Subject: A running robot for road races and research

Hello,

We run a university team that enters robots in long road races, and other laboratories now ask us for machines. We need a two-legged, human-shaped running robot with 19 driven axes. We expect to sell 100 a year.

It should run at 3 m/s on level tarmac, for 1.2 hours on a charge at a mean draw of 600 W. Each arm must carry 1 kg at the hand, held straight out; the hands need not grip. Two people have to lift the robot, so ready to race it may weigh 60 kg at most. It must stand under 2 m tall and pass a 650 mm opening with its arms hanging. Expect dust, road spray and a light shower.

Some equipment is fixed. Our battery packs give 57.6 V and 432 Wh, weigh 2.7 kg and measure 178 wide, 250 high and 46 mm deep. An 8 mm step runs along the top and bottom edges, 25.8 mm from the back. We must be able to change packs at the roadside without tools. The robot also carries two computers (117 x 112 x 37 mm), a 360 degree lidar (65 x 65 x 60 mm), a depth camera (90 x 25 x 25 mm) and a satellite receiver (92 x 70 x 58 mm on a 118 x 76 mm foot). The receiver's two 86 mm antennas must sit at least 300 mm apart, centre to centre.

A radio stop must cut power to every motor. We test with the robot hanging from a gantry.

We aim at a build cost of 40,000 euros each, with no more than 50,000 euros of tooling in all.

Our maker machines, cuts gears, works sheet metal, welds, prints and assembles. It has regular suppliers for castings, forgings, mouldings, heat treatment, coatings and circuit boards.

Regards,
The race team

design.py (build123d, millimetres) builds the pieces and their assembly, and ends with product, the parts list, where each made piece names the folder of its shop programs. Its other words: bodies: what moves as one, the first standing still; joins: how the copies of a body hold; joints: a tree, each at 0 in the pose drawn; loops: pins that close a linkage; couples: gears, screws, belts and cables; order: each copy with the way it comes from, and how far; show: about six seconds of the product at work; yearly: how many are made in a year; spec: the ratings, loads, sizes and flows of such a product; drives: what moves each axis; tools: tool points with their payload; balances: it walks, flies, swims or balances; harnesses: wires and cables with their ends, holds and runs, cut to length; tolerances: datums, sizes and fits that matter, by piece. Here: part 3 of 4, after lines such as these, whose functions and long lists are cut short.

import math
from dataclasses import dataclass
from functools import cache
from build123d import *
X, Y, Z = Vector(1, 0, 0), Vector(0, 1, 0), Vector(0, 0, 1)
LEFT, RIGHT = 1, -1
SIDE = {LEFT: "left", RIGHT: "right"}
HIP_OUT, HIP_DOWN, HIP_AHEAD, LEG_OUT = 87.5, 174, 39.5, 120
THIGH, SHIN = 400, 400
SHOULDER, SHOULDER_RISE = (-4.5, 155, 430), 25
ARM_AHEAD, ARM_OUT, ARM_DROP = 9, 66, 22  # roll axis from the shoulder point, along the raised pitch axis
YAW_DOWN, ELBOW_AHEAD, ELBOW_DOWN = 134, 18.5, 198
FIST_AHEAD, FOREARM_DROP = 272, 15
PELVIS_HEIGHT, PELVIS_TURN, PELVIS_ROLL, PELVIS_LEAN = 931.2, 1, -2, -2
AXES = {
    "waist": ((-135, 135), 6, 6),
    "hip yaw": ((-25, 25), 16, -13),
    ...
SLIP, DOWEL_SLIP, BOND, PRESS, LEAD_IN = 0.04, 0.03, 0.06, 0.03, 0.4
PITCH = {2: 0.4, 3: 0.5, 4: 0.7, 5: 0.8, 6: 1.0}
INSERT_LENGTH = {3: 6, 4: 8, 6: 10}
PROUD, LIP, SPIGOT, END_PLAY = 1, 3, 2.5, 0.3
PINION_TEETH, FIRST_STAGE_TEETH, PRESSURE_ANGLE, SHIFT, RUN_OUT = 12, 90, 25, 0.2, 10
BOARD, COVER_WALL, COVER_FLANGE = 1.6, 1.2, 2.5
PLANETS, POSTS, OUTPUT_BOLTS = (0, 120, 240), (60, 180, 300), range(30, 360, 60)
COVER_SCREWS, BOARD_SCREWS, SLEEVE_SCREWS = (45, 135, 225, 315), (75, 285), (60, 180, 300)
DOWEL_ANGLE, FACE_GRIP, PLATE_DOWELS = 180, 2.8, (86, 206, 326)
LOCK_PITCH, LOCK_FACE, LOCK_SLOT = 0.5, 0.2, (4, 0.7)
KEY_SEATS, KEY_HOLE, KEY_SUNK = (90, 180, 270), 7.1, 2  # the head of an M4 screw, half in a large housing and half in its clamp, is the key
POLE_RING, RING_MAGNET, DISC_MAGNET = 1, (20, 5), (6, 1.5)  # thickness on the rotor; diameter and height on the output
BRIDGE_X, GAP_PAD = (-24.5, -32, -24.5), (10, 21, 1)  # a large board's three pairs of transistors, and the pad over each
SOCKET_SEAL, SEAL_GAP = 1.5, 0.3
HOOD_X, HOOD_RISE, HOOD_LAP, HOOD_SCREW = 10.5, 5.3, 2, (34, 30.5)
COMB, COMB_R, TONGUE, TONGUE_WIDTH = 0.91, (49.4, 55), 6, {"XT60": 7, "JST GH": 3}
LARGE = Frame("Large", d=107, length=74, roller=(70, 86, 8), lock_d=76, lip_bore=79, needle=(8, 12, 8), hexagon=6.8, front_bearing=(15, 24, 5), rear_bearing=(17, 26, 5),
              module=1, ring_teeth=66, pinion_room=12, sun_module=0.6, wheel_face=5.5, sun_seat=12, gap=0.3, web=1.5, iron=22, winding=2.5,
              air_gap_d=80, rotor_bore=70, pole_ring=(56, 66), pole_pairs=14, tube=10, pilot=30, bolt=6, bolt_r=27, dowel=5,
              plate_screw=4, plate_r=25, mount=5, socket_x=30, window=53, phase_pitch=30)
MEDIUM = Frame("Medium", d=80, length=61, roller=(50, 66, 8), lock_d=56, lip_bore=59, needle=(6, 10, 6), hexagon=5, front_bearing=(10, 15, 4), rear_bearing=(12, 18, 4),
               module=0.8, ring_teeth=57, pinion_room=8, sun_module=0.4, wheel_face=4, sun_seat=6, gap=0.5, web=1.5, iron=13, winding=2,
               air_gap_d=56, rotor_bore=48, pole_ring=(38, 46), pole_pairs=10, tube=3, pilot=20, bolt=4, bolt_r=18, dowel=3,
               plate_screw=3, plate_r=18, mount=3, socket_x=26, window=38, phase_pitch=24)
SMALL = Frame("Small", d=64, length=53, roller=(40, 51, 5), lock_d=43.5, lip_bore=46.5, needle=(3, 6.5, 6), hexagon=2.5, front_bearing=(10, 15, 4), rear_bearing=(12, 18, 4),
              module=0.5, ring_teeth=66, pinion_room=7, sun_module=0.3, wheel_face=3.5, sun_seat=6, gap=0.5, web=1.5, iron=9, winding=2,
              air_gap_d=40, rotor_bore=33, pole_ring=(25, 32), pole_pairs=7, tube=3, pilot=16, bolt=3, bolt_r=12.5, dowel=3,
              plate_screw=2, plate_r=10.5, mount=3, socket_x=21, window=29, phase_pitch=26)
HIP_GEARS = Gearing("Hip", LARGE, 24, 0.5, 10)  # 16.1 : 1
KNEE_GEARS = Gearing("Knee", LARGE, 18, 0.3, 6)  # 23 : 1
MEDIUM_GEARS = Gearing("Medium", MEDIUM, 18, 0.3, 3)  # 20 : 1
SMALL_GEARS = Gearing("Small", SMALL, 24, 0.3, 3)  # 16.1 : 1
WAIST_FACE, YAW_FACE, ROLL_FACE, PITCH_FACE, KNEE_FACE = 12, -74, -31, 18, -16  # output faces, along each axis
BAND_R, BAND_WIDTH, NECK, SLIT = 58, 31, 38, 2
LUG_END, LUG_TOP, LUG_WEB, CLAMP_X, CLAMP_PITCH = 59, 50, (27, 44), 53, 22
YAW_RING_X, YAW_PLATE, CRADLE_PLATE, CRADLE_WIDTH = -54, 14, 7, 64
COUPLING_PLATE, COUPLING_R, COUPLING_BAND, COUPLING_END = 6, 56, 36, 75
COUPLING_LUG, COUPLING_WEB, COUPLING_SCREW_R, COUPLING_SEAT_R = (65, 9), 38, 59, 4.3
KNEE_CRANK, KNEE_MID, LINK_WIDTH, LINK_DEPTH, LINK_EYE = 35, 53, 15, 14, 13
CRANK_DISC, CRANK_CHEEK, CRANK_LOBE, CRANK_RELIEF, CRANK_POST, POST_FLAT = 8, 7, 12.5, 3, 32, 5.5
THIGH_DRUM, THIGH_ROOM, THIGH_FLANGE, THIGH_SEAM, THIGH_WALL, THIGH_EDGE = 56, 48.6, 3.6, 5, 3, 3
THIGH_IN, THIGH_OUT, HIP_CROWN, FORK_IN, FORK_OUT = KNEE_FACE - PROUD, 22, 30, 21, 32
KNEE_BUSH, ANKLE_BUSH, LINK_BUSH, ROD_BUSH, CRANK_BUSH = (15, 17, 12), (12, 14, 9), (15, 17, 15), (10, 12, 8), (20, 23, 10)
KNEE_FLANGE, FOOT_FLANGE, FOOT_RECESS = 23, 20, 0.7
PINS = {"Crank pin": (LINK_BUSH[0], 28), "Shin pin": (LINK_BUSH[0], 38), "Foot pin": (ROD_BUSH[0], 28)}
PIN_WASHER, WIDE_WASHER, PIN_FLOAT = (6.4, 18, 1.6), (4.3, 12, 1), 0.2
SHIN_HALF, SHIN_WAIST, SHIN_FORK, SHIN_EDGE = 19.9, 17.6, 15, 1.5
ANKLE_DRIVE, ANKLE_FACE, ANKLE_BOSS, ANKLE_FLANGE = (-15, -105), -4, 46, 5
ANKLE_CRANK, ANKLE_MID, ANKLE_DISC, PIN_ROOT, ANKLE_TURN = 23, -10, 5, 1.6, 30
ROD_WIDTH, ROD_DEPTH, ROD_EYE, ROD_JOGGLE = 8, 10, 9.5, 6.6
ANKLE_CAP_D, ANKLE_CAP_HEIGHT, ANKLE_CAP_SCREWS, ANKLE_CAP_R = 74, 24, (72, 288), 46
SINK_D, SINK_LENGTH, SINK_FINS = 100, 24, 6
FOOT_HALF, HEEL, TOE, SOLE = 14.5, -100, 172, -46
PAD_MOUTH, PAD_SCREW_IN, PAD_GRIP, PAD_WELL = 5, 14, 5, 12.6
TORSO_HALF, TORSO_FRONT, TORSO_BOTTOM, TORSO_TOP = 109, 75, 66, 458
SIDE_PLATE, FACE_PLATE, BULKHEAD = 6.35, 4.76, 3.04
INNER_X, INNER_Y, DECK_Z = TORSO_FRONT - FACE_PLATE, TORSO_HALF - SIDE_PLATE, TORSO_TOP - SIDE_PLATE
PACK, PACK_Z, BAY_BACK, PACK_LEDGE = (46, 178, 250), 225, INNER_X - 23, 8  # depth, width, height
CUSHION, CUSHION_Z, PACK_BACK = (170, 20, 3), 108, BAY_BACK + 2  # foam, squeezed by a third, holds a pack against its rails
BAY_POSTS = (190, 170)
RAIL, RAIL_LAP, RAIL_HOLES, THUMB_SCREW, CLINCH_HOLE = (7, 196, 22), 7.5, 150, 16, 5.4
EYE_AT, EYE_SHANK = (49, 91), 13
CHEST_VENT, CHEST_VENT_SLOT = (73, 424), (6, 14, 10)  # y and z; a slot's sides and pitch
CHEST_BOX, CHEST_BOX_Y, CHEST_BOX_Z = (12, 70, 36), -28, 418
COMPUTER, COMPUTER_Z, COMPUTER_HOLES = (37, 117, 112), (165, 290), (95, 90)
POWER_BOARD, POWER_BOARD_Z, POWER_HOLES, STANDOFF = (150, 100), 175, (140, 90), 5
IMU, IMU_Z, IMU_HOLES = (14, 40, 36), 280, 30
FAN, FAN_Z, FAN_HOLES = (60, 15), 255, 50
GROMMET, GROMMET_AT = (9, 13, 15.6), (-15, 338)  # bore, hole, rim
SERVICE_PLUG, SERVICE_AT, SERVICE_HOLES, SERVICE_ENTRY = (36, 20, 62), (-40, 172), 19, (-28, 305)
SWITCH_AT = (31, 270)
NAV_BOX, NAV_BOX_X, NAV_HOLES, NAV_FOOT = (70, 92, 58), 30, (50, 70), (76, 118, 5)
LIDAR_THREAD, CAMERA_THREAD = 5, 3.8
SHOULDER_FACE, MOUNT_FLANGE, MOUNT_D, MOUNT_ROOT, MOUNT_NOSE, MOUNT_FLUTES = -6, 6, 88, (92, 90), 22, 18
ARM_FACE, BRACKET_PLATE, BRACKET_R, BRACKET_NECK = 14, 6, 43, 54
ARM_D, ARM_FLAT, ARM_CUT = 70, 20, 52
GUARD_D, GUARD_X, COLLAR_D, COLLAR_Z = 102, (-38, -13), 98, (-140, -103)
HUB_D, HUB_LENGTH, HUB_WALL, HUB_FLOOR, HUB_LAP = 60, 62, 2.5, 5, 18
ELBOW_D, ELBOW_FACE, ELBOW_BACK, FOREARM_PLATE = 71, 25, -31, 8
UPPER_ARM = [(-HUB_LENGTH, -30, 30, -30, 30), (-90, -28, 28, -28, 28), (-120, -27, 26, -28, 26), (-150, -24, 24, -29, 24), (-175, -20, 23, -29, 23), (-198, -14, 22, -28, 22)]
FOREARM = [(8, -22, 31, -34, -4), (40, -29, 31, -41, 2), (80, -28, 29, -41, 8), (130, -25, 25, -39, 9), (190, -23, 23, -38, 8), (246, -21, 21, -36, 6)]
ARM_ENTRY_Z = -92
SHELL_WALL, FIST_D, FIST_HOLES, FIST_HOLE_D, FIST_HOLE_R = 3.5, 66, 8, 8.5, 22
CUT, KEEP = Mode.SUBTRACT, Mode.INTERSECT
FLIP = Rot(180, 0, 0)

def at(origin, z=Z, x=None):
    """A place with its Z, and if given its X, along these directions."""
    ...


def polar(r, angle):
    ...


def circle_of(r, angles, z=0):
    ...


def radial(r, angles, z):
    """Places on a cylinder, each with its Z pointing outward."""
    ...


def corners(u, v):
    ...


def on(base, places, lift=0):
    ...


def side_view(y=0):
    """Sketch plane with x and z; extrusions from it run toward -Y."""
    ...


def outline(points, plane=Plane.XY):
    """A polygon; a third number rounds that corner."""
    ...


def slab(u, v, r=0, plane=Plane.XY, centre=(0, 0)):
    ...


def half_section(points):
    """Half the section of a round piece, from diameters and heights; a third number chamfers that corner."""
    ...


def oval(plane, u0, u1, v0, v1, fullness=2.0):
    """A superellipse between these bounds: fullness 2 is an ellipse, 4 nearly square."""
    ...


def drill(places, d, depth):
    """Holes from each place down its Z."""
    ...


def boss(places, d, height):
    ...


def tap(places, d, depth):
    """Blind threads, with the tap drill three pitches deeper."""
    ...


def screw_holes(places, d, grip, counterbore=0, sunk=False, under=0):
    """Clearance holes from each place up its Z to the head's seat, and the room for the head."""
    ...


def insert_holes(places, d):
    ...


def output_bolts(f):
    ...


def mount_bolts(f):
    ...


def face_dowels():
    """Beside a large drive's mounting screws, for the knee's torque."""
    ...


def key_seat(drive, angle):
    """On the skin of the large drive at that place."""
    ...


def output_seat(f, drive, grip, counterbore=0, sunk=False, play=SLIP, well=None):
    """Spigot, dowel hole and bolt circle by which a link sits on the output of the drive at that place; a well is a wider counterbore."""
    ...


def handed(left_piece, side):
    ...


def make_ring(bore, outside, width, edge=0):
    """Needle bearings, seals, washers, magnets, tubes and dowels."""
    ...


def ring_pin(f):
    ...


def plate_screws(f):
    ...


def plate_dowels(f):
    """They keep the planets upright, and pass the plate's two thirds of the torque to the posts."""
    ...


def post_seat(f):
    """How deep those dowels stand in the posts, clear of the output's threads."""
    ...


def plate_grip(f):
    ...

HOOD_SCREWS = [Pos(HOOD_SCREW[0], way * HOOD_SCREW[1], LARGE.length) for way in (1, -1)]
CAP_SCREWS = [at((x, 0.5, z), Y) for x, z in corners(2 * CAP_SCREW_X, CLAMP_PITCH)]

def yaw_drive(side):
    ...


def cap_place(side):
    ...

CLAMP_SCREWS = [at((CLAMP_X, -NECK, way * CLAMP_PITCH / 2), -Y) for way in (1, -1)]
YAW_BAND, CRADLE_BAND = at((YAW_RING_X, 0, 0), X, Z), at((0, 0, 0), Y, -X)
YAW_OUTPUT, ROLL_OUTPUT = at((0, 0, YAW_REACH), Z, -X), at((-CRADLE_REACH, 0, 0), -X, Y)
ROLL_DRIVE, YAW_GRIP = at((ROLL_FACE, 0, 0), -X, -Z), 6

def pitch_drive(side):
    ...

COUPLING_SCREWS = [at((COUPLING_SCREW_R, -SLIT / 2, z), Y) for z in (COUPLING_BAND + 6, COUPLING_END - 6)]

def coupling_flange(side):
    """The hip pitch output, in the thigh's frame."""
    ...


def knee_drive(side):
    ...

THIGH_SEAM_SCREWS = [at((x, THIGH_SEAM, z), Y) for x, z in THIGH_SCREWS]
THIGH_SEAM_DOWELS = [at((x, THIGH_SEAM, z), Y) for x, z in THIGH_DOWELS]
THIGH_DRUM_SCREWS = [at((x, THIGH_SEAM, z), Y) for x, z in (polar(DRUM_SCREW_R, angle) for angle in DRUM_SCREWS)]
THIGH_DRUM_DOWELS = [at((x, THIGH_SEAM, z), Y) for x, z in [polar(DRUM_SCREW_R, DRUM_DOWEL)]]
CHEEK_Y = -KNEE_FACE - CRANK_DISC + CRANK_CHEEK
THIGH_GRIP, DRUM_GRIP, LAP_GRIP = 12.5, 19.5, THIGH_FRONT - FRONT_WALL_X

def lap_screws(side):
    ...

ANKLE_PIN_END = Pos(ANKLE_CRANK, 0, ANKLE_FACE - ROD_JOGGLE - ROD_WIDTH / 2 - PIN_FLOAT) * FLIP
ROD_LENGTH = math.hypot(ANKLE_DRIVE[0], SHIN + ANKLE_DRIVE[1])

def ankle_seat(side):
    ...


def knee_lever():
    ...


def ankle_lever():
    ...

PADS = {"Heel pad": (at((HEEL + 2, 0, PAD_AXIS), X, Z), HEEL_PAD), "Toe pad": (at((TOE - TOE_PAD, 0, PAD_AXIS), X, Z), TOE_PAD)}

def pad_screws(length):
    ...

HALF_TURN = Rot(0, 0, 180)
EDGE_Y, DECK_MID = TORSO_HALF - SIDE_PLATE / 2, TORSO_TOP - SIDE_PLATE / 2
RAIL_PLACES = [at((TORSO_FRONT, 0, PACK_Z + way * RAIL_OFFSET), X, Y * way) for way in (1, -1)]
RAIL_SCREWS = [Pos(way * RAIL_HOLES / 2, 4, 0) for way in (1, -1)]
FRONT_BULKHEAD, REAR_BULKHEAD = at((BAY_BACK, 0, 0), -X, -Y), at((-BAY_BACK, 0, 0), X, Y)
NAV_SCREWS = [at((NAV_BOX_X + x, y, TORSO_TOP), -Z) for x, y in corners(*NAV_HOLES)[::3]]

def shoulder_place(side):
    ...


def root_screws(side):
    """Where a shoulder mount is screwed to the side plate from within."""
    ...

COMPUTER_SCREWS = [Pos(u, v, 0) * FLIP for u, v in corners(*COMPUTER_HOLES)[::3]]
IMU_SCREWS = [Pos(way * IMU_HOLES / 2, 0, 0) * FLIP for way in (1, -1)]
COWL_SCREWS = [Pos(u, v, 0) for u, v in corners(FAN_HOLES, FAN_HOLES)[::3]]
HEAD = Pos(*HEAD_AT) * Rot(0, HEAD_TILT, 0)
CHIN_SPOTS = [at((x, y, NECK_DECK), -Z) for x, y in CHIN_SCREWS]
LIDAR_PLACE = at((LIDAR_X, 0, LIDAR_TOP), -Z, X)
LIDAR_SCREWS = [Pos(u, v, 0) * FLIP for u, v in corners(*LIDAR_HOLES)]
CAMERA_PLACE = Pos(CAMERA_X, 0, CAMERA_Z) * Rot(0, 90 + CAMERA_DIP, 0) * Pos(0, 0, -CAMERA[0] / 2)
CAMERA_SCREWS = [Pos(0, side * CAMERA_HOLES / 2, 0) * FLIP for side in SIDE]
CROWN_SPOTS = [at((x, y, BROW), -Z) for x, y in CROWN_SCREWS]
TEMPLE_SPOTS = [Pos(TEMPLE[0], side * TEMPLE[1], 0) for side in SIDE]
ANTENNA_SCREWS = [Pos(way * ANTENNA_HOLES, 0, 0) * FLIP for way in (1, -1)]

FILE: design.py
# ======== Arms


def shoulder_drive(side):
    """The pitch drive in the shoulder's frame, its sockets up and back inside the torso."""
    back, up = polar(1, 30)
    return at((0, side * SHOULDER_FACE, 0), -Y * side, (-back, 0, up))


def arm_drive(side):
    """The roll drive in the shoulder bracket's frame, its sockets toward the armpit."""
    inward, down = polar(1, 40)
    return at((ARM_AHEAD + ARM_FACE, side * ARM_OUT, -ARM_DROP), -X, (0, -side * inward, -down))


def elbow_drive(side):
    back, up = polar(1, 60)
    return at((ELBOW_AHEAD, side * ELBOW_FACE, -ELBOW_DOWN), -Y * side, (-back, 0, up))


def pitch_output(side, face):
    return at((0, side * face, 0), -Y * side, X)


ARM_OUTPUT, YAW_DRIVE = at((ARM_FACE, 0, 0), -X, Z), at((0, 0, -YAW_DOWN), Z, -X)
HUB_SCREWS = radial(HUB_D / 2 - HUB_WALL, SLEEVE_SCREWS, HUB_LAP / 2 - HUB_LENGTH)
HUB_SADDLE = radial(HUB_D / 2, [150], -36)[0]
WRIST = at((FOREARM[-1][0], 0, -FOREARM_DROP), X, Z)
WRIST_PEG, FIST_GRIP, SLEEVE_GRIP, HUB_GRIP, ARM_GRIP = (20, 17), 9, 2.7, 2.2, 5


def make_shoulder_mount():
    """A fluted sleeve on a wedge, which raises the shoulder's pitch axis."""
    face = SHOULDER_FACE - PROUD
    nose, from_torso = face + MOUNT_FLANGE, shoulder_place(LEFT).inverse()
    with BuildPart() as mount:
        with BuildSketch(side_view(nose)):
            Circle(MOUNT_D / 2)
            with PolarLocations(MOUNT_D / 2 + 2.5, MOUNT_FLUTES):
                Circle(4.5, mode=CUT)
        extrude(amount=MOUNT_NOSE)
        extrude(slab(*MOUNT_ROOT, 9, side_view(nose - MOUNT_NOSE)), 70)
        split(bisect_by=Plane(from_torso * at((0, TORSO_HALF, 0), Y)))
        drill([at((0, face, 0), Y)], MEDIUM.d + SLIP, 100)
        drill([at((0, nose, 0), Y)], MEDIUM.lock_d + 2, MOUNT_FLANGE)
        screw_holes(on(shoulder_drive(LEFT), mount_bolts(MEDIUM)), 3, FACE_GRIP, counterbore=5)
        tap(on(from_torso, root_screws(LEFT)), 4, 7)
    return mount.part


@cache
def left_shoulder_bracket():
    """From the pitch output to the ring that the roll drive's face is screwed to."""
    half, front = BRACKET_NECK / 2, ARM_AHEAD + ARM_FACE - PROUD + BRACKET_PLATE
    drive, output = arm_drive(LEFT), pitch_output(LEFT, SHOULDER_FACE)
    shoulder_y, shoulder_z = polar(BRACKET_R, 78)
    with BuildPart() as bracket:
        with BuildSketch(Plane.YZ.offset(front)) as plan:
            with Locations((ARM_OUT, -ARM_DROP)):
                Circle(BRACKET_R)
            add(outline([(0, -half), (ARM_OUT, -half), (ARM_OUT + shoulder_y, shoulder_z - ARM_DROP), (34, half), (0, half)]))
            fillet([v for v in plan.vertices() if abs(v.Y + half) < 0.01 and v.X > 1], 9)
        extrude(amount=-BRACKET_PLATE - 1.5)
        extrude(outline([(front, -half), (front, half), (-half, half, 22), (-half, -half, 22)], Plane.XZ), 34, dir=Y)
        boss([output * FLIP], MEDIUM.roller[0], -SHOULDER_FACE)
        drill([drive * Pos(0, 0, 80)], MEDIUM.d + 0.1, 80 - PROUD)
        drill([drive * Pos(0, 0, PROUD)], MEDIUM.lock_d + 2, 10)
        screw_holes(on(drive, mount_bolts(MEDIUM)), 3, FACE_GRIP, counterbore=5)
        output_seat(MEDIUM, output, 9, well=(9.2, 32))
        drill([at((0, 34, 0), Y)], 22, 32)
    return bracket.part


def make_shoulder_bracket(side):
    return handed(left_shoulder_bracket(), side)


def make_shoulder_link():
    """A domed sleeve, cut away round the roll drive, with the yaw drive in its lower end."""
    r, end, rear = ARM_D / 2, PROUD - YAW_DOWN, SMALL.length + 1 - YAW_DOWN
    with BuildPart() as link:
        with BuildSketch(Plane.XZ):
            with BuildLine():
                Polyline((0, r), (0, -ARM_CUT - 5), (25, -ARM_CUT - 5), (25, rear), ((SMALL.d + SLIP) / 2, rear), ((SMALL.d + SLIP) / 2, end + LEAD_IN),
                         ((SMALL.d + SLIP) / 2 + LEAD_IN, end), (r, end), (r, 0))
                RadiusArc((r, 0), (0, r), -r)
            make_face()
        revolve(axis=Axis.Z)
        extrude(outline([(ARM_FLAT, 50), (ARM_FLAT, -ARM_CUT), (-50, -ARM_CUT), (-50, 50)], Plane.XZ), 50, both=True, mode=CUT)
        boss([ARM_OUTPUT * FLIP], MEDIUM.roller[0], ARM_FLAT - ARM_FACE)
        output_seat(MEDIUM, ARM_OUTPUT, ARM_GRIP, counterbore=20)
        extrude(slab(SMALL.window + 3, 11, 3.5, Plane.YZ, (0, rear - 6)), -r, mode=CUT)
        screw_holes(on(YAW_DRIVE, radial(SMALL.d / 2, SLEEVE_SCREWS, SMALL.pin_z)), 3, SLEEVE_GRIP, sunk=True, under=1)
    return link.part


def make_guard():
    """Foam round the rear of the roll drive, open toward the bracket and the plugs."""
    with BuildPart() as guard:
        with BuildSketch():
            Circle(GUARD_D / 2)
            Circle(MEDIUM.d / 2 + 0.05, mode=CUT)
            add(outline([(0, 0), polar(200, -70), polar(200, 70)]), mode=CUT)
        extrude(amount=GUARD_X[1] - GUARD_X[0])
    return guard.part


def make_collar():
    """Stretched on; it slides down to bare the yaw drive's screws."""
    return make_ring(ARM_D - 2, COLLAR_D, COLLAR_Z[1] - COLLAR_Z[0])


def make_arm_hub():
    """The top of the upper arm, on the yaw output."""
    bore = HUB_D - 2 * HUB_WALL
    with BuildPart() as hub:
        revolve(half_section([(0, 0), (HUB_D, 0, 1), (HUB_D, -HUB_LENGTH), (bore, -HUB_LENGTH, 0.5), (bore, -HUB_FLOOR), (0, -HUB_FLOOR)]), Axis.Z)
        output_seat(SMALL, Pos(), HUB_FLOOR)
        drill([Pos(0, 0, SPIGOT)], 10, 10)
        screw_holes(HUB_SCREWS, 3, HUB_GRIP, sunk=True, under=1)
        drill([HUB_SADDLE], 3, HUB_WALL + 1)
    return hub.part


@cache
def left_upper_arm():
    """Tapers from the hub to the cup that holds the elbow drive."""
    drive, wall, spigot = elbow_drive(LEFT), SHELL_WALL, HUB_D - 2 * HUB_WALL - 0.3
    with BuildPart() as arm:
        loft([oval(Plane.XY.offset(z), *bounds, 2 + 0.25 * k) for k, (z, *bounds) in enumerate(UPPER_ARM)])
        boss([Pos(0, 0, -HUB_LENGTH)], spigot, HUB_LAP)
        with BuildPart() as cup:
            boss([drive * Pos(0, 0, PROUD)], ELBOW_D, ELBOW_FACE - PROUD - ELBOW_BACK)
            fillet(cup.edges().group_by(Axis.Y)[0], 5)
        loft([oval(Plane.XY.offset(z - 3), x0 + wall, x1 - wall, y0 + wall, y1 - wall, 2 + 0.25 * k) for k, (z, x0, x1, y0, y1) in enumerate(UPPER_ARM[:-1])], mode=CUT)
        drill([Pos(0, 0, HUB_LAP - HUB_LENGTH)], spigot - 15, HUB_LAP + 6)
        drill([drive * FLIP], SMALL.d + 0.3, SMALL.length + 0.5)
        extrude(slab(30, SMALL.window + 2, 5, Plane(drive * Pos(0, 0, SMALL.housing_end)), (SMALL.d / 2 + 7, 0)), 20, mode=CUT)
        drill([at((-40, 0, ARM_ENTRY_Z), -X)], 14, 30)  # cable way
        screw_holes(on(drive, radial(SMALL.d / 2, SLEEVE_SCREWS, SMALL.pin_z)), 3, SLEEVE_GRIP + 0.4, sunk=True, under=1)
        drill(on(drive, radial(SMALL.d / 2, SLEEVE_SCREWS, SMALL.pin_z), SLEEVE_GRIP + 12.8), 7.6, 12)
        drill(HUB_SCREWS, 4, 10)
    return arm.part


def make_upper_arm(side):
    return handed(left_upper_arm(), side)


@cache
def left_forearm():
    output, wall = pitch_output(LEFT, ELBOW_FACE), SHELL_WALL
    fullness = lambda k: 3.6 - 0.32 * k
    with BuildPart() as arm:
        loft([oval(Plane.YZ.offset(x), *bounds, fullness(k)) for k, (x, *bounds) in enumerate(FOREARM)])
        with BuildPart() as cheek:
            with BuildSketch(side_view(ELBOW_FACE)):
                Circle(ELBOW_D / 2)
                add(outline([polar(ELBOW_D / 2, -88), (84, -32, 12), (84, -6, 12), polar(ELBOW_D / 2, 62)]))
            extrude(amount=-FOREARM_PLATE)
            chamfer(cheek.edges().group_by(Axis.Y)[-1], 2)
        loft([oval(Plane.YZ.offset(x + 6), y0 + wall, y1 - 2 * wall + k, z0 + wall, z1 - wall, fullness(k + 1)) for k, (x, y0, y1, z0, z1) in enumerate(FOREARM[1:-1])], mode=CUT)
        drill([output * FLIP], ELBOW_D + 2, 70)
        extrude(slab(56, 120, plane=side_view(ELBOW_FACE)), 70, mode=CUT)
        drill([at((20, 0, -FOREARM_DROP - 4), -X)], 12, 35)  # lets the powder out
        boss([WRIST], *WRIST_PEG)
        insert_holes([WRIST * Pos(0, 0, WRIST_PEG[1])], 4)
        output_seat(SMALL, output, ARM_GRIP, counterbore=5, play=0.3)
    return arm.part


def make_forearm(side):
    return handed(left_forearm(), side)


def make_fist():
    """A rubber ball with a ring of holes, about Z."""
    back = FOREARM[-1][0] - FIST_AHEAD
    with BuildPart() as fist:
        Sphere(FIST_D / 2)
        split(bisect_by=Plane.XY.offset(back))
        drill(circle_of(FIST_HOLE_R, [22.5 + k * 360 / FIST_HOLES for k in range(FIST_HOLES)], FIST_D), FIST_HOLE_D, 2 * FIST_D)
        drill([Pos(0, 0, back + WRIST_PEG[1])], WRIST_PEG[0] - 0.5, WRIST_PEG[1])
        screw_holes([Pos(0, 0, back + WRIST_PEG[1])], 4, FIST_GRIP, counterbore=FIST_D)
    return fist.part



PLACES, PIECES, BENCHES, BODIES = {}, {}, {}, {"pelvis": []}
JOINS, JOINTS, COUPLES, LOOPS, DRIVES, DRIVERS = [], [], [], [], [], {}
FRAMES = {"pelvis": Pos(0, 0, PELVIS_HEIGHT) * Rot(0, 0, PELVIS_TURN - 90) * Rot(PELVIS_ROLL, PELVIS_LEAN, 0)}


def point(place, p=(0, 0, 0)):
    return [round(v, 4) for v in (place * Pos(*p)).position]


def direction(place, way=Z):
    return [round(v, 7) for v in (place * Pos(*way)).position - place.position]


def hinge(name, parent, child, origin, axis, angle=0, limits=None):
    place = FRAMES[parent] * origin
    FRAMES[child], BODIES[child] = place * Rot(*(axis * angle)), []
    JOINTS.append({"name": name, "type": "hinge", "on": parent, "moves": child, "at": point(place), "axis": direction(place, axis)})
    if limits:
        JOINTS[-1]["range"] = [limit - angle for limit in limits]


def stride(axis, side):
    return AXES[axis][1 if side == LEFT else 2]


def main_axis(axis, side, parent, child, origin, about):
    low, high = AXES[axis][0]
    name = lambda body: body if body in ("pelvis", "torso") else f"{SIDE[side]} {body}"
    hinge(name(axis), name(parent), name(child), origin, about, stride(axis, side), (low, high) if side == LEFT or about == Y else (-high, -low))


hinge("waist", "pelvis", "torso", Pos(), Z, stride("waist", LEFT), AXES["waist"][0])
for side in SIDE:
    main_axis("hip yaw", side, "pelvis", "yaw link", Pos(0, side * HIP_OUT, -HIP_DOWN), Z)
    main_axis("hip roll", side, "yaw link", "roll link", Pos(HIP_AHEAD, 0, 0), X)
    main_axis("hip pitch", side, "roll link", "thigh", Pos(0, side * LEG_OUT, 0), Y)
    main_axis("knee", side, "thigh", "shin", Pos(0, 0, -THIGH), Y)
    main_axis("ankle", side, "shin", "foot", Pos(0, 0, -SHIN), Y)
    main_axis("shoulder pitch", side, "torso", "shoulder", shoulder_place(side), Y)
    main_axis("shoulder roll", side, "shoulder", "shoulder link", Pos(ARM_AHEAD, side * ARM_OUT, -ARM_DROP) * Rot(-side * SHOULDER_RISE, 0, 0), X)
    main_axis("shoulder yaw", side, "shoulder link", "upper arm", Pos(0, 0, -YAW_DOWN), Z)
    main_axis("elbow", side, "upper arm", "forearm", Pos(ELBOW_AHEAD, 0, -ELBOW_DOWN), Y)


# ======== The list of pieces

BLACK, NYLON, FOAM, LIME = "#1c1c1e anodised", "#202022 plastic", "#333335 rubber", "#c6dc5a rubber"
HARD_ALLOY, ALLOY, GEAR_STEEL, TOUGH_STEEL = "aluminium 7075-T6", "aluminium 6061-T6", "case-hardening steel 16MnCr5", "alloy steel 42CrMo4"
BEARING_STEEL = "bearing steel 100Cr6"


def made(material, finish, *names):
    for name in names:
        PIECES[name] = {"folder": name.lower().replace(" ", "_"), "material": material, "finish": finish}


def bought(name, what, grams, material="steel", finish="steel", tapped=(), d=3, depth=7):
    PIECES[name] = {"bought": what, "grams": grams, "material": material, "finish": finish}
    if tapped:
        PIECES[name]["threads"] = [{"male": False, "d": d, "pitch": PITCH[d], "from": point(p), "to": point(p, (0, 0, -depth))} for p in tapped]


def needle_name(size):
    """The large planets need the full complement kind."""
    return f"Needle bearing {'HN' if size == LARGE.needle else 'HK'}{size[0]:02}{size[2]:02}"


def board_name(g):
    return f"{g.frame.name if g is HIP_GEARS else g.name} driver board"


def ball_name(size):
    return "Rotor bearing " + {10: "6700", 12: "6701", 15: "6802", 17: "6803"}[size[0]]


def sized(size):
    return " x ".join(f"{v:g}" for v in size)


def magnet_grams(bore, outside, height):
    return round(0.006 * (outside**2 - bore**2) * height, 1)


for f, motor, stator, rotor, roller in ((LARGE, "100 x 22, 4.2 N m rated, 16.7 N m peak, 3600 rpm", 460, 179, 100), (MEDIUM, "73 x 13, 1.3 N m rated, 4.1 N m peak, 1750 rpm", 162, 58, 80),
                                        (SMALL, "57 x 9, 0.4 N m rated, 1.2 N m peak, 3100 rpm", 88, 25, 24)):
    made(HARD_ALLOY, BLACK, f"{f.name} housing", f"{f.name} cover", f"{f.name} lock ring")
    made(HARD_ALLOY, "aluminium", f"{f.name} carrier", f"{f.name} carrier plate", f"{f.name} shield")
    made(TOUGH_STEEL, "steel", f"{f.name} rotor shaft")
    made(GEAR_STEEL, "steel", f"{f.name} ring gear")
    made(BEARING_STEEL if f is SMALL else GEAR_STEEL, "steel", f"{f.name} planet pinion")
    for piece, male, start, end in (("carrier", True, 0, LIP + LOCK_PITCH), ("lock ring", False, LOCK_FACE, LIP)):
        PIECES[f"{f.name} {piece}"]["threads"] = [{"male": male, "d": f.lock_thread, "pitch": LOCK_PITCH, "from": [0, 0, start], "to": [0, 0, end]}]
    made("felt", "dark grey felt", f"{f.name} output seal")
    bought(f"{f.name} pole ring", f"encoder ring magnet, axial, {2 * f.pole_pairs} poles like its motor, {sized((*f.pole_ring[::-1], POLE_RING))}", magnet_grams(*f.pole_ring, POLE_RING))
    bought(f"{f.name} stator", f"frameless motor 58 V {motor}", stator, finish="copper", tapped=circle_of(f.terminal_r, BOARD_SCREWS, f.board_z), d=2, depth=5.5)
    bought(f"{f.name} rotor", f"frameless motor 58 V {motor}", rotor)
    for race in ("inner", "outer"):
        bought(f"{f.name} output bearing {race} ring", f"full complement crossed roller bearing {sized(f.roller)}", roller / 2)
        for size in (f.front_bearing, f.rear_bearing):
            bought(f"{ball_name(size)} {race} ring", f"ball bearing {ball_name(size)[-4:]}-2RS {sized(size)}", {10: 0.8, 12: 1.6, 15: 3.6, 17: 4}[size[0]])
for g in (HIP_GEARS, KNEE_GEARS, MEDIUM_GEARS, SMALL_GEARS):
    made(GEAR_STEEL, "steel", f"{g.name} sun gear", f"{g.name} planet wheel")
    made("FR4", "green plastic", board_name(g))
    made("rubber EPDM", "black rubber", f"{g.name} socket seal")
for g in (HIP_GEARS, KNEE_GEARS):
    made("acetal (POM)", "black plastic", f"{g.name} guide bush")
    bought(f"{g.name} encoder magnet", f"encoder ring magnet, diametral, {sized((RING_MAGNET[0], g.tube, RING_MAGNET[1]))}", magnet_grams(g.tube, *RING_MAGNET))
bought("Disc magnet", f"encoder magnet, diametral, {sized(DISC_MAGNET)}", magnet_grams(0, *DISC_MAGNET))
for size, grams in ((LARGE.needle, 3), (MEDIUM.needle, 1.5), (SMALL.needle, 0.8)):
    bought(needle_name(size), f"drawn cup needle roller bearing {sized(size)}", grams)
for name, kind, size, grams in (("Link", "plain", LINK_BUSH, 5.7), ("Rod", "plain", ROD_BUSH, 2), ("Crank", "plain", CRANK_BUSH, 7.4), ("Knee", "flanged", KNEE_BUSH, 6), ("Ankle", "flanged", ANKLE_BUSH, 3.9)):
    bought(f"{name} bush", f"wrapped {kind} bush, steel with bronze and PTFE, ISO 3547, {sized(size)}", grams)
made("rubber EPDM", "black rubber", "Ankle socket seal")
made("acetal (POM)", "black plastic", "Mouth bush", "Waist guide bush")
made("brass C360", "brass", "Magnet cup")
made("stainless steel 304", "stainless steel", "Tie comb", "Hip encoder tube", "Knee encoder tube", "Medium encoder spindle", "Small encoder spindle")
made(HARD_ALLOY, BLACK, "Pelvis", "Pelvis cap", "Hip yaw bracket", "Hip cradle", "Knee coupling", "Shoulder mount", "Shoulder link", "Arm hub",
     *[f"{hand} {name}" for hand in ("Left", "Right") for name in ("inner thigh", "outer thigh", "shin", "shoulder bracket")])
made(HARD_ALLOY, "aluminium", "Left foot", "Knee link", "Ankle rod", "Tube bush")
made(ALLOY, BLACK, "Waist box", "Left side plate", "Right side plate", "Face plate", "Deck", "Pack rail", "Ankle heat sink")

made(ALLOY, "aluminium", "Front bulkhead", "Rear bulkhead")
made(TOUGH_STEEL, "blackened steel", "Knee crank", "Ankle crank")
made(TOUGH_STEEL, "steel", "Small planet wheel", "Knee pin", "Ankle pin", *PINS)
made("PA12", NYLON, "Socket hood", "Fan cowl", "Chest cowl", "Flank cowl", "Pelvis cover", "Ankle cap", "Neck", "Face frame", "Brow", "Crown", "Antenna bracket", "Left upper arm", "Right upper arm", "Left forearm", "Right forearm")
made("rubber NR", LIME, "Heel pad", "Toe pad")
made("rubber EPDM", "black rubber", "Fist")
made("foam", FOAM, "Shoulder guard", "Arm collar")
made("PET", "#3c78d2 plastic", "Bib")
made("FR4", "green plastic", "Power board")
PIECES["Left foot"]["folder"] = "foot"
PIECES["Right foot"] = {**PIECES["Left foot"], "finish": BLACK}
PIECES["Bright medium cover"] = {**PIECES["Medium cover"], "finish": "aluminium"}
NAV_PLACE = Pos(NAV_BOX_X, 0, TORSO_TOP)
bought("Battery", "lithium-ion battery pack 16S, 57.6 V, 7.5 Ah, 432 Wh, with protection board, fuse and thermistor", 2700, "PC-ABS", "#3a3a3c plastic")
bought("Computer", "fan-cooled computer module, Core i7, 12 V 28 W, with five RS-485 ports", 520, "aluminium", "dark grey paint", COMPUTER_SCREWS)
bought("Inertial unit", "inertial measurement unit, USB", 30, "aluminium", "red paint", IMU_SCREWS)
bought("Navigation receiver", "dual-antenna RTK satellite receiver, USB", 260, "aluminium", BLACK, on(NAV_PLACE.inverse(), NAV_SCREWS))
bought("Stop receiver", "radio receiver of the handset, with emergency stop relay, 12 V", 35, "ABS", NYLON)
bought("Lidar", "360 degree lidar Livox Mid-360", 265, "aluminium", "dark grey paint", LIDAR_SCREWS, depth=LIDAR_THREAD)
bought("Depth camera", "depth camera RealSense D435i", 72, "aluminium", "aluminium", CAMERA_SCREWS, depth=CAMERA_THREAD)
bought("Antenna", "active satellite antenna, SMA", 90, "ASA", "#e6eadf plastic", ANTENNA_SCREWS)
bought("Thermal pad", f"self-adhesive thermal gap pad {sized(GAP_PAD)}, 3 W/m K", 0.6, "rubber", "grey rubber")
bought("Pack cushion", f"self-adhesive foam tape {sized(CUSHION)}", 1.5, "foam", FOAM)
bought("Fan", "fan 60 x 15, 12 V 2 W", 35, "PBT", "black plastic")
bought("Grommet", "cable grommet 9 x 13 for 6.4 mm panels", 1, "rubber", "black rubber")
bought("Hole plug", "rubber blanking plug for a 15 mm hole", 1, "rubber", "black rubber")
bought("Strain relief", "split strain relief grommet for 4 mm cable, 13 mm hole", 1.5, "rubber", "black rubber")
bought("Charge plug", "finger-safe two-pole battery connector, orange, 50 A", 40, "PC", "#f07820 plastic")
bought("Power button", "snap-in push button with green lamp, 13 mm", 8, "PC", "green plastic")
bought("Bay spacer", "aluminium spacer 8 x 4.3 x 23", 2.2, "aluminium", "aluminium")
bought("Board spacer", "aluminium spacer 6 x 3.2 x 5", 0.3, "aluminium", "aluminium")
bought("Wide washer", "large washer ISO 7093, 4.3 x 12 x 1", 0.8)
for name, what, grams, d, length in (("Thumb screw", "knurled thumb screw DIN 464", 9, 4, THUMB_SCREW), ("Lifting eye", "lifting eye bolt DIN 580, 75 kg,", 50, 6, EYE_SHANK)):
    bought(name, f"{what} M{d} x {length}", grams, finish="blackened steel")
    PIECES[name]["threads"] = [{"male": True, "d": d, "pitch": PITCH[d], "from": [0, 0, 0], "to": [0, 0, -length]}]
PIECES["Eye nut thread lock"], PIECES["Clinch nut"] = {"bought": "ISO4032 M6"}, {"bought": "CLINCH M4"}
bought("Pin washer", "large washer ISO 7093, 6.4 x 18 x 1.6", 2.8)


# ======== Putting it together


class Bench:
    """The steps of one sub-assembly. Places are given in the frame of the body that carries the piece."""

    def __init__(self, name=None):
        self.name, self.steps = name, []

    def put(self, piece, body, place=Pos(), way=Z, travel=90, **joins):
        """One copy, which comes from `way` in its own frame; a keyword names a join and the copy it is made to."""
        copy = register(piece, body, place)
        BENCHES[copy] = self
        self.steps.append({"put": [copy], "from": direction(FRAMES[body] * place, way), "travel": travel})
        JOINS.extend([copy, other, kind] for kind, other in joins.items())
        return copy

    def several(self, piece, body, places, way=Z, travel=30, **joins):
        copies = []
        for place in places:
            copies.append(self.put(piece, body, place, way, travel, **joins))
            if len(copies) > 1 and math.dist(self.steps[-1]["from"], self.steps[-2]["from"]) < 1e-4:
                self.steps.pop()
                self.steps[-1]["put"].append(copies[-1])
        return copies

    def screws(self, kind, d, length, body, places, grip, well=0, lock="thread lock"):
        name = f"{kind} screw M{d}x{length} {lock}"
        PIECES[name] = {"bought": f"{dict(Cap='ISO4762', Sunk='ISO10642', Button='ISO7380')[kind]} M{d}x{length}"}
        return self.several(name, body, on(Pos(), places, grip), travel=length + 2 + well)

    def dowels(self, d, length, body, places, into, way=Z, well=0):
        bought(f"Dowel {d}x{length}", f"hardened and ground dowel pin ISO 8734, {d} m6 x {length}", round(0.0062 * d * d * length, 1))
        return self.several(f"Dowel {d}x{length}", body, places, way, length + 2 + well, press=into)

    def inserts(self, d, body, places, into):
        PIECES[f"Insert M{d}"] = {"bought": f"INSERT M{d}x{INSERT_LENGTH[d]}"}
        return self.several(f"Insert M{d}", body, places, travel=12, press=into)  # knurled, and melted in with a hot tip rather than pressed cold

    def bearing(self, name, outer, inner, travel=90):
        """Both rings in one step; outer is a body, a place and the copy that the ring is seated in, inner only a body and a place."""
        ring, race = self.put(f"{name} outer ring", *outer[:2], travel=travel, glue=outer[2]), register(f"{name} inner ring", *inner)
        self.steps[-1]["put"].append(race)
        return race

    def fit(self, other, body, way, travel=120, aside=None):
        """A sub-assembly, which comes from `way`; with `aside` it stops that far from its place, and is then slid home."""
        move = {"path": [direction(FRAMES[body], step) for step in (aside, way * travel)]} if aside else {"from": direction(FRAMES[body], way), "travel": travel}
        self.steps += [{"group": other.name, "steps": other.steps}, {"put": [f"@{other.name}"], **move}]

    def key(self, body, drive, angle):
        """Clocks a large drive and sets its depth, before its clamp is drawn up."""
        self.screws("Cap", 4, 6, body, key_seat(drive, angle), -KEY_SUNK, well=8)


def register(piece, body, place):
    PLACES.setdefault(piece, []).append(FRAMES[body] * place)
    BODIES[body].append(f"{piece}-{len(PLACES[piece])}")
    return BODIES[body][-1]


def copies(piece, solid):
    return [place * solid for place in PLACES[piece]]


RATINGS = {"waist": (64, 220, 23), "hip yaw": (64, 220, 23), "hip roll": (64, 220, 23), "hip pitch": (64, 220, 23), "knee": (90, 360, 14), "ankle": (22, 59, 9),
           "shoulder pitch": (23, 75, 9), "shoulder roll": (23, 75, 9), "shoulder yaw": (6, 18, 20), "elbow": (6, 18, 20)}


def build_drive(joint, g, case, seat, link, flange):
    """A drive, built from its output end and greased. Its housing stands at `seat` on the body `case`, its carrier at `flange` on the body `link`."""
    f, n, bench = g.frame, g.frame.name, Bench(f"{joint} drive")
    up = lambda base, z: base * Pos(0, 0, z)
    output, axis = next((j["name"], j["axis"]) for j in JOINTS if {j["on"], j["moves"]} == {case, link})
    sense = round(Vector(axis).dot(Vector(direction(FRAMES[case] * seat)))) * (-1 if link == "pelvis" else 1)
    x, y, _ = direction((FRAMES[case] * seat).inverse() * FRAMES[link] * flange, X)
    turned, spin, rotor = math.degrees(math.atan2(y, x)), -f.ring_teeth / PINION_TEETH, f"{joint} rotor"
    planets = [f"{joint} planet {k + 1}" for k in range(len(PLANETS))]
    hinge(rotor, case, rotor, seat, Z, g.ratio * turned + 180 / g.sun_teeth)
    for planet, place in zip(planets, on(flange, circle_of(f.orbit, PLANETS))):
        hinge(planet, link, planet, place, Z, spin * turned)

    housing = bench.put(f"{n} housing", case, seat)
    race = bench.bearing(f"{n} output bearing", (case, up(seat, LIP), housing), (link, up(flange, LIP)))
    hub = Bench(f"{joint} carrier set")  # pressed together on an anvil, so that no press force passes through the output bearing
    carrier = hub.put(f"{n} carrier", link, flange, glue=race)
    hub.several(needle_name(f.needle), link, on(flange, circle_of(f.orbit, PLANETS, f.flange_end - f.needle[2])), travel=90, press=carrier)
    hub.dowels(f.dowel, 2 * f.dowel, link, on(flange, plate_dowels(f), -post_seat(f)), carrier, well=70)
    hub.dowels(f.dowel, 2 * f.dowel, link, on(flange, circle_of(f.bolt_r, [DOWEL_ANGLE], -f.dowel)), carrier, -Z)
    if f is not LARGE:
        spindle = hub.put(f"{n} encoder spindle", link, up(flange, LIP), press=carrier)
    bench.fit(hub, rotor, Z)
    bench.put(f"{n} lock ring", link, flange, -Z, 10)  # with thread lock
    bench.put(f"{n} output seal", case, up(seat, PROUD), -Z, 10, glue=housing)
    ring = bench.put(f"{n} ring gear", case, seat, glue=housing)
    bench.dowels(f.dowel, ring_pin(f), case, on(seat, radial(f.d / 2 - 0.3 - ring_pin(f), PLANETS, f.pin_z)), housing)
    train = Bench(f"{joint} planet set")
    plate = train.put(f"{n} carrier plate", link, flange)
    train.several(needle_name(f.needle), link, on(flange, circle_of(f.orbit, PLANETS, f.plate_z)), press=plate)
    pinions = [train.put(f"{n} planet pinion", planet, way=-Z) for planet in planets]
    wheels = [train.put(f"{g.name} planet wheel", planet, press=pinion) for planet, pinion in zip(planets, pinions)]
    bench.fit(train, rotor, Z)
    bench.screws("Cap", f.plate_screw, 12 if f is LARGE else 8, link, on(flange, plate_screws(f)), plate_grip(f))

    motor = Bench(f"{joint} rotor set")
    shield = motor.put(f"{n} shield", case, seat, glue=housing)
    races = [motor.bearing(ball_name(size), (case, up(seat, z), shield), (rotor, Pos(0, 0, z))) for size, z in ((f.front_bearing, f.front_z), (f.rear_bearing, f.rear_z))]
    shaft = motor.put(f"{n} rotor shaft", rotor)
    JOINS.extend([shaft, race, "glue"] for race in races)
    sun = motor.put(f"{g.name} sun gear", rotor, way=-Z, press=shaft)
    magnets = motor.put(f"{n} rotor", rotor, Pos(0, 0, f.iron_z), glue=shaft)
    motor.put(f"{n} pole ring", rotor, Pos(0, 0, f.iron_end), glue=shaft)
    bench.fit(motor, rotor, Z)
    stator = bench.put(f"{n} stator", case, seat, glue=housing)

    holder = bench.put("Tube bush", link, up(flange, LIP), -Z, glue=carrier) if g.tube < f.tube else carrier
    if f is LARGE:
        tube = bench.put(f"{g.name} encoder tube", link, up(flange, LIP), -Z, glue=holder)
        bench.put(f"{g.name} encoder magnet", link, up(flange, f.iron_end + 1), glue=tube)
    else:
        bench.put("Disc magnet", link, up(flange, f.iron_end + 0.6), glue=bench.put("Magnet cup", link, up(flange, f.iron_end), glue=spindle))
    board = bench.put(board_name(g), case, up(seat, f.board_z))
    JOINS.append([board, stator, "solder"])  # only the three phase pins; the screws carry the board
    bench.screws("Cap", 2, 6, case, on(seat, circle_of(f.terminal_r, BOARD_SCREWS, f.board_z)), BOARD)
    lid = Bench(f"{joint} cover set") if f is LARGE else bench
    cover = lid.put("Bright medium cover" if joint == "left ankle" else f"{n} cover", case, seat)
    if f is LARGE:
        lid.put(f"{'Waist' if joint == 'waist' else g.name} guide bush", case, up(seat, f.length), press=cover)
        pads = [Pos(x, polar(f.terminal_r, angle)[1], f.length - COVER_WALL) * FLIP for x, angle in zip(BRIDGE_X, f.phases)]
        lid.several("Thermal pad", case, on(seat, pads), glue=cover)  # sticks by its own tack
        bench.fit(lid, rotor, Z)
    rim = on(seat, circle_of(f.cover_r, COVER_SCREWS, f.housing_end))
    if comb := "hip" in joint and bench.put("Tie comb", case, up(seat, f.sill)):
        bench.screws("Cap", 2, 8, case, rim[::3], COVER_FLANGE + COMB)
    bench.screws("Cap", 2, 6, case, rim[1:3] if comb else rim, COVER_FLANGE)
    if f is LARGE:
        bench.put("Socket hood", case, up(seat, f.length))
        bench.screws("Cap", 2, 6, case, on(seat, HOOD_SCREWS), HOOD_LAP, lock="nylon patch")
    seal = bench.put(f"{'Ankle' if 'ankle' in joint else g.name} socket seal", case, seat * at((f.socket_x + SEAL_GAP, 0, f.board_z + BOARD), X, Y), Y, 20, glue=cover)

    COUPLES.extend({"follows": planet, "drive": output, "ratio": sense * spin, "between": [pinion, ring], "planet": True} for planet, pinion in zip(planets, pinions))
    COUPLES.append({"follows": rotor, "drive": output, "ratio": sense * g.ratio, "between": [sun, wheels[0]], "planet": True})  # all three wheels share the sun's torque
    rated, peak, speed = RATINGS[joint.removeprefix("left ").removeprefix("right ")]
    DRIVES.append({"joint": joint, "by": [stator, magnets], "rated": rated, "peak": peak, "speed": round(math.degrees(speed)), "brake": False})
    DRIVERS[joint] = {"board": board, "cover": cover, "comb": comb, "seal": seal, "frame": FRAMES[case] * seat}
    return bench, housing


def bolt_on(bench, f, link, flange, grip, kind="Cap", well=0):
    """The six screws into a drive's output."""
    length = max(size for size in (8, 10, 12, 16, 20, 25) if size <= grip + 2 * f.bolt - 0.5)
    bench.screws(kind, f.bolt, length, link, on(flange, output_bolts(f)), grip, well)


def hinge_pin(bench, piece, body, place, width, fork):
    """Removable retaining compound keeps the pin from turning in its fork."""
    bench.put(piece, body, place, glue=fork)
    bench.put("Pin washer", body, place * FLIP * Pos(0, 0, width + PIN_FLOAT), travel=10)
    bench.screws("Button", 6, 10, body, [place * FLIP], width + PIN_FLOAT + PIN_WASHER[2])


def build_shin(side):
    s, out = SIDE[side], Y * side
    shin, foot, crank, rod = (f"{s} {name}" for name in ("shin", "foot", "ankle crank", "ankle rod"))
    across = lambda x, y, z: at((x, side * y, z), out, X)
    (cx, cz), (lx, lz), angle = ANKLE_DRIVE, ankle_lever(), stride("ankle", side)
    hinge(crank, shin, crank, Pos(cx, 0, cz), Y, angle)
    hinge(rod, crank, rod, Pos(lx, 0, lz), Y, -angle)
    LOOPS.append({"between": [rod, foot], "at": point(FRAMES[foot], (lx, 0, lz)), "axis": direction(FRAMES[foot], Y)})
    seat, flange = ankle_seat(side), at((0, side * ANKLE_FACE, 0), -out, (lx, 0, lz))

    bench = Bench(f"{s} lower leg")
    beam = bench.put(f"{s.title()} shin", shin)
    for way in (1, -1):
        bench.put("Knee bush", shin, at((0, way * (SHIN_HALF + 1 - KNEE_BUSH[2]), 0), Y * way), travel=20, press=beam)
    link, eye = Bench(f"{s} rod"), at((0, -side * ROD_WIDTH / 2, 0), out, (-cx, 0, -SHIN - cz))
    bar = link.put("Ankle rod", rod, eye)
    link.several("Rod bush", rod, [eye * Pos(0, 0, ROD_JOGGLE), eye * Pos(ROD_LENGTH, 0, 0)], press=bar)
    sole = Bench(f"{s} padded foot")
    blade = sole.put(f"{s.title()} foot", foot)
    for way in (1, -1):
        sole.put("Ankle bush", foot, at((0, way * (FOOT_HALF - FOOT_RECESS + 1 - ANKLE_BUSH[2]), 0), Y * way), travel=20, press=blade)
    for pad, (place, length) in PADS.items():
        sole.put(pad, foot, place, -X, glue=blade)
        sole.several("Wide washer", foot, on(place, pad_screws(length), PAD_GRIP))
        sole.screws("Button", 4, 12, foot, on(place, pad_screws(length)), PAD_GRIP + WIDE_WASHER[2])
    sole.fit(link, foot, Z)
    sole.put("Foot pin", foot, across(lx, -PINS["Foot pin"][1] / 2, lz), press=blade)
    bench.fit(sole, shin, -Z, 340)
    hinge_pin(bench, "Ankle pin", shin, across(0, SHIN_HALF, -SHIN), 2 * SHIN_HALF, beam)
    drive, housing = build_drive(f"{s} ankle", MEDIUM_GEARS, shin, seat, crank, flange)
    drive.put("Ankle heat sink", shin, seat * Pos(0, 0, MEDIUM.housing_end - SINK_LENGTH), glue=housing)
    drive.put("Ankle crank", crank, flange, -Z)
    bolt_on(drive, MEDIUM, crank, flange, ANKLE_DISC, "Sunk")
    bench.fit(drive, shin, -out)
    bench.screws("Cap", 3, 8, shin, on(seat, mount_bolts(MEDIUM)), FACE_GRIP)
    bench.put("Wide washer", crank, flange * ANKLE_PIN_END, travel=15)
    bench.screws("Button", 4, 6, crank, [flange * ANKLE_PIN_END], WIDE_WASHER[2], well=10)
    bench.put("Ankle cap", shin, across(cx, SHIN_HALF, cz))
    bench.screws("Cap", 3, 8, shin, on(across(cx, SHIN_HALF, cz), circle_of(ANKLE_CAP_R, ANKLE_CAP_SCREWS)), 2.5)
    return bench


def build_leg(side):
    s, out = SIDE[side], Y * side
    thigh, shin, crank, rod = (f"{s} {name}" for name in ("thigh", "shin", "knee crank", "knee link"))
    across = lambda x, y, z: at((x, side * y, z), out, X)
    seam = lambda places, lift=0: [across(p.position.X, p.position.Y + lift, p.position.Z) for p in places]
    (lx, lz), angle = knee_lever(), stride("knee", side)
    hinge(crank, thigh, crank, Pos(), Y, angle)
    hinge(rod, crank, rod, Pos(lx, 0, lz), Y, -angle)
    LOOPS.append({"between": [rod, shin], "at": point(FRAMES[shin], (lx, 0, lz)), "axis": direction(FRAMES[shin], Y)})
    seat, flange = knee_drive(side), at((0, side * KNEE_FACE, 0), -out, (lx, 0, lz))

    lower = build_shin(side)
    link, eye = Bench(f"{s} link"), at((0, 0, 0), out, -Z)
    bar = link.put("Knee link", rod, eye)
    link.several("Link bush", rod, [eye * Pos(x, 0, -LINK_WIDTH / 2) for x in (0, THIGH)], press=bar)
    lower.fit(link, thigh, Z)
    lower.put("Shin pin", shin, across(lx, -PINS["Shin pin"][1] / 2, lz), press=f"{s.title()} shin-1")

    bench, housing = build_drive(f"{s} knee", KNEE_GEARS, thigh, seat, crank, flange)
    bench.name = f"{s} leg"
    bench.dowels(LARGE.dowel, 2 * LARGE.dowel, thigh, on(seat, face_dowels(), -LARGE.dowel), housing, -Z)
    inner = bench.put(f"{s.title()} inner thigh", thigh, way=out)
    bench.screws("Sunk", 5, 12, thigh, on(seat, mount_bolts(LARGE)), THIGH_FLANGE)
    disc = bench.put("Knee crank", crank, flange, -Z)
    bolt_on(bench, LARGE, crank, flange, CRANK_DISC, "Sunk")
    clear_x, clear_z, _ = Vector(*polar(KNEE_CRANK + 3, KNEE_MID - angle - 43)) - Vector(*polar(KNEE_CRANK, KNEE_MID - angle))
    bench.fit(lower, thigh, out, aside=(clear_x, 0, clear_z))
    bench.put("Crank pin", crank, across(lx, CHEEK_Y - PINS["Crank pin"][1], lz), press=disc)
    bench.dowels(5, 10, thigh, seam(THIGH_SEAM_DOWELS, -5), inner)
    bench.dowels(4, 10, thigh, seam(THIGH_DRUM_DOWELS, -5), inner)
    lid = Bench(f"{s} outer thigh with bush")
    lid.put("Crank bush", thigh, across(0, CHEEK_Y + 1, 0), -Z, press=lid.put(f"{s.title()} outer thigh", thigh))
    bench.fit(lid, thigh, out)
    bench.screws("Cap", 4, 20, thigh, seam(THIGH_SEAM_SCREWS), THIGH_GRIP)
    bench.screws("Cap", 3, 25, thigh, seam(THIGH_DRUM_SCREWS), DRUM_GRIP)
    bench.screws("Sunk", 3, 8, thigh, lap_screws(side), LAP_GRIP)
    hinge_pin(bench, "Knee pin", thigh, across(0, FORK_OUT, -THIGH), 2 * FORK_OUT, inner)
    return bench, housing


def build_hip(bench, side, pelvis):
    s, out = SIDE[side], Y * side
    yaw, roll, thigh = (f"{s} {name}" for name in ("yaw link", "roll link", "thigh"))
    drive, housing = build_drive(f"{s} hip yaw", HIP_GEARS, "pelvis", yaw_drive(side), yaw, YAW_OUTPUT)
    bench.fit(drive, "pelvis", out)
    bench.put("Pelvis cap", "pelvis", cap_place(side), Y, clamp=housing)
    JOINS.append([pelvis, housing, "clamp"])
    bench.key("pelvis", yaw_drive(side), 180 + 90 * side)
    bench.screws("Cap", 5, 16, "pelvis", on(cap_place(side), CAP_SCREWS), 6)

    bracket = bench.put("Hip yaw bracket", yaw, way=-Z)
    bolt_on(bench, LARGE, yaw, YAW_OUTPUT, YAW_GRIP)
    drive, housing = build_drive(f"{s} hip roll", HIP_GEARS, yaw, ROLL_DRIVE, roll, ROLL_OUTPUT)
    bench.fit(drive, yaw, -X)
    JOINS.append([bracket, housing, "clamp"])
    bench.key(yaw, ROLL_DRIVE, 90)
    bench.screws("Cap", 5, 20, yaw, on(YAW_BAND, CLAMP_SCREWS), LUG_TOP - NECK)

    cradle = bench.put("Hip cradle", roll, way=X)
    bolt_on(bench, LARGE, roll, ROLL_OUTPUT, CRADLE_PLATE, "Sunk")
    flange = coupling_flange(side)
    drive, housing = build_drive(f"{s} hip pitch", HIP_GEARS, roll, pitch_drive(side), thigh, flange)
    bench.fit(drive, roll, -Z, aside=-out * (PITCH_FACE + BAND_WIDTH / 2 + LARGE.dowel + 1))
    JOINS.append([cradle, housing, "clamp"])
    bench.key(roll, pitch_drive(side), 180)
    bench.screws("Cap", 5, 20, roll, on(CRADLE_BAND, CLAMP_SCREWS), LUG_TOP - NECK)

    coupling = bench.put("Knee coupling", thigh, flange * FLIP)
    bolt_on(bench, LARGE, thigh, flange, COUPLING_PLATE, "Sunk")
    leg, housing = build_leg(side)
    bench.fit(leg, thigh, out)
    JOINS.append([coupling, housing, "clamp"])
    bench.key(thigh, knee_drive(side), 180)
    bench.screws("Cap", 5, 16, thigh, on(flange * FLIP, COUPLING_SCREWS), COUPLING_LUG[1])


def build_shoulder(side):
    """A side plate with its shoulder mount, pitch drive and fittings."""
    s, out, bench = SIDE[side], Y * side, Bench(f"{SIDE[side]} flank")
    outside = lambda x, z: at((x, side * TORSO_HALF, z), out, -X * side)
    root = shoulder_place(side)
    bench.put("Shoulder mount", "torso", root * Rot(0, 0, 90 - 90 * side))
    drive, _ = build_drive(f"{s} shoulder pitch", MEDIUM_GEARS, "torso", root * shoulder_drive(side), f"{s} shoulder", pitch_output(side, SHOULDER_FACE))
    bench.fit(drive, f"{s} shoulder", -out)
    bench.screws("Cap", 3, 8, "torso", on(root * shoulder_drive(side), mount_bolts(MEDIUM)), FACE_GRIP)
    plate = bench.put(f"{s.title()} side plate", "torso", side_view(side * EDGE_Y + SIDE_PLATE / 2).location)
    bench.steps[-1]["from"] = direction(FRAMES[f"{s} shoulder"], -out)
    bench.screws("Cap", 4, 12, "torso", root_screws(side), SIDE_PLATE)
    bench.put("Strain relief", "torso", outside(*GROMMET_AT) * Pos(0, 0, -SIDE_PLATE), travel=30)
    if side == LEFT:
        fan = at((0, INNER_Y, FAN_Z), -Y, X)
        bench.put("Fan", "torso", fan)
        bench.screws("Cap", 4, 20, "torso", on(fan, [Pos(u, v, 0) for u, v in corners(FAN_HOLES, FAN_HOLES)[::3]]), FAN[1])
        bench.put("Fan cowl", "torso", outside(0, FAN_Z), travel=30)
        bench.screws("Cap", 3, 8, "torso", on(outside(0, FAN_Z), COWL_SCREWS), 2)
    else:
        bench.put("Grommet", "torso", outside(*SERVICE_ENTRY) * Pos(0, 0, -SIDE_PLATE), travel=30)
        bench.put("Charge plug", "torso", outside(*SERVICE_AT))
        bench.screws("Cap", 3, 16, "torso", [outside(SERVICE_AT[0] + way * SERVICE_HOLES / 2, SERVICE_AT[1]) for way in (1, -1)], 10, lock="nylon patch")
        bench.put("Power button", "torso", outside(*SWITCH_AT), snap=plate)
        bench.put("Flank cowl", "torso", outside(0, FAN_Z), travel=30, glue=plate)  # double-sided tape
    return bench


def build_arm(bench, side):
    s, out = SIDE[side], Y * side
    shoulder, link, upper, fore = (f"{s} {name}" for name in ("shoulder", "shoulder link", "upper arm", "forearm"))
    sleeve_screws = radial(SMALL.d / 2, SLEEVE_SCREWS, SMALL.pin_z)
    bench.put(f"{s.title()} shoulder bracket", shoulder, way=out)
    bolt_on(bench, MEDIUM, shoulder, pitch_output(side, SHOULDER_FACE), 9)
    drive, housing = build_drive(f"{s} shoulder roll", MEDIUM_GEARS, shoulder, arm_drive(side), link, ARM_OUTPUT)
    bench.fit(drive, shoulder, -X)
    bench.screws("Cap", 3, 8, shoulder, on(arm_drive(side), mount_bolts(MEDIUM)), FACE_GRIP)
    bench.put("Shoulder guard", shoulder, at((GUARD_X[0], side * ARM_OUT, -ARM_DROP), X, -out), -Z, glue=housing)
    bench.put("Shoulder link", link, way=X)
    bolt_on(bench, MEDIUM, link, ARM_OUTPUT, ARM_GRIP)
    drive, _ = build_drive(f"{s} shoulder yaw", SMALL_GEARS, link, YAW_DRIVE, upper, Pos())
    bench.fit(drive, link, -Z)
    bench.screws("Sunk", 3, 8, link, on(YAW_DRIVE, sleeve_screws), SLEEVE_GRIP)
    bench.put("Arm collar", link, Pos(0, 0, COLLAR_Z[0]), -Z, press=f"Shoulder link-{len(PLACES['Shoulder link'])}")  # stretched on
    bench.put("Arm hub", upper, way=-Z)
    bolt_on(bench, SMALL, upper, Pos(), HUB_FLOOR)

    lower = Bench(f"{s} lower arm")
    shell = lower.put(f"{s.title()} upper arm", upper)
    lower.inserts(3, upper, on(Pos(), HUB_SCREWS, -0.3), shell)
    drive, _ = build_drive(f"{s} elbow", SMALL_GEARS, upper, elbow_drive(side), fore, pitch_output(side, ELBOW_FACE))
    lower.fit(drive, upper, out)
    lower.screws("Sunk", 3, 8, upper, on(elbow_drive(side), sleeve_screws), SLEEVE_GRIP + 0.4)
    shell = lower.put(f"{s.title()} forearm", fore, way=out)
    bolt_on(lower, SMALL, fore, pitch_output(side, ELBOW_FACE), ARM_GRIP)
    lower.inserts(4, fore, [WRIST * Pos(0, 0, WRIST_PEG[1])], shell)
    lower.put("Fist", fore, at((FIST_AHEAD, 0, -FOREARM_DROP), X, Z))
    lower.screws("Cap", 4, 16, fore, [WRIST], WRIST_PEG[1] + FIST_GRIP, well=FIST_D / 2)
    bench.fit(lower, upper, -Z, 40)
    bench.screws("Sunk", 3, 8, upper, HUB_SCREWS, HUB_GRIP)


def build_head():
    head = Bench("head")
    head.put("Brow", "torso", HEAD)
    for piece, place, screws, travel in (("Lidar", LIDAR_PLACE, LIDAR_SCREWS, 52), ("Depth camera", CAMERA_PLACE, CAMERA_SCREWS, 60)):
        head.put(piece, "torso", HEAD * place, travel=travel)
        head.screws("Cap", 3, 6, "torso", on(HEAD * place, screws), 3)
    face = Bench("face with inserts")
    frame = face.put("Face frame", "torso")
    face.inserts(4, "torso", CHIN_SPOTS, frame)
    face.inserts(3, "torso", on(HEAD, TEMPLE_SPOTS), frame)
    head.fit(face, "torso", direction(HEAD, -Z))
    head.screws("Cap", 3, 8, "torso", on(HEAD, TEMPLE_SPOTS), 3)
    top = Bench("crown with inserts")
    top.inserts(3, "torso", on(HEAD, CROWN_SPOTS), top.put("Crown", "torso", HEAD))
    head.fit(top, "torso", direction(HEAD))
    head.screws("Cap", 3, 10, "torso", on(HEAD, CROWN_SPOTS), 5)
    head.put("Neck", "torso", way=-Z)
    head.screws("Cap", 4, 12, "torso", CHIN_SPOTS, 6)
    return head


def build_bay(front):
    """A face plate with the bulkhead behind its window, and what that carries."""
    turn, wall = (Pos(), FRONT_BULKHEAD) if front else (HALF_TURN, REAR_BULKHEAD)
    bench = Bench("front bay" if front else "rear bay")
    back = bench.put("Front bulkhead" if front else "Rear bulkhead", "torso", wall)
    for piece, z, screws in [("Computer", z, COMPUTER_SCREWS) for z in COMPUTER_Z] if front else [("Inertial unit", IMU_Z, IMU_SCREWS)]:
        bench.put(piece, "torso", wall * Pos(0, z, BULKHEAD))
        bench.screws("Sunk", 3, 8, "torso", on(wall * Pos(0, z, BULKHEAD), screws), BULKHEAD)
    if not front:
        posts = on(wall, [Pos(u, POWER_BOARD_Z + v, BULKHEAD) for u, v in corners(*POWER_HOLES)])
        bench.several("Board spacer", "torso", posts)
        bench.put("Power board", "torso", wall * Pos(0, POWER_BOARD_Z, BULKHEAD + STANDOFF))
        bench.screws("Cap", 3, 10, "torso", posts, STANDOFF + BOARD)
    bench.several("Pack cushion", "torso", on(turn, [at((BAY_BACK, 0, PACK_Z + way * CUSHION_Z), X, Y) for way in (1, -1)]), glue=back)  # self-adhesive
    posts = on(turn, [at((INNER_X, y, PACK_Z + z), -X) for y, z in corners(*BAY_POSTS)])
    bench.several("Bay spacer", "torso", posts, -Z)
    plate = bench.put("Face plate", "torso", turn * at((INNER_X, 0, 0), X, Y))
    bench.put("Chest cowl", "torso", turn * at((TORSO_FRONT, *CHEST_VENT), X, Y), travel=30, glue=plate)  # double-sided tape
    if not front:
        bench.put("Hole plug", "torso", turn * at((TORSO_FRONT, CHEST_BOX_Y, CHEST_BOX_Z), X, Y), travel=30, glue=plate)
    bench.several("Clinch nut", "torso", [place * FLIP for rail in on(turn, RAIL_PLACES) for place in on(rail, RAIL_SCREWS, -FACE_PLATE)], travel=10, press=plate)
    bench.screws("Cap", 4, 35, "torso", posts, INNER_X - BAY_BACK + BULKHEAD)
    return bench, turn
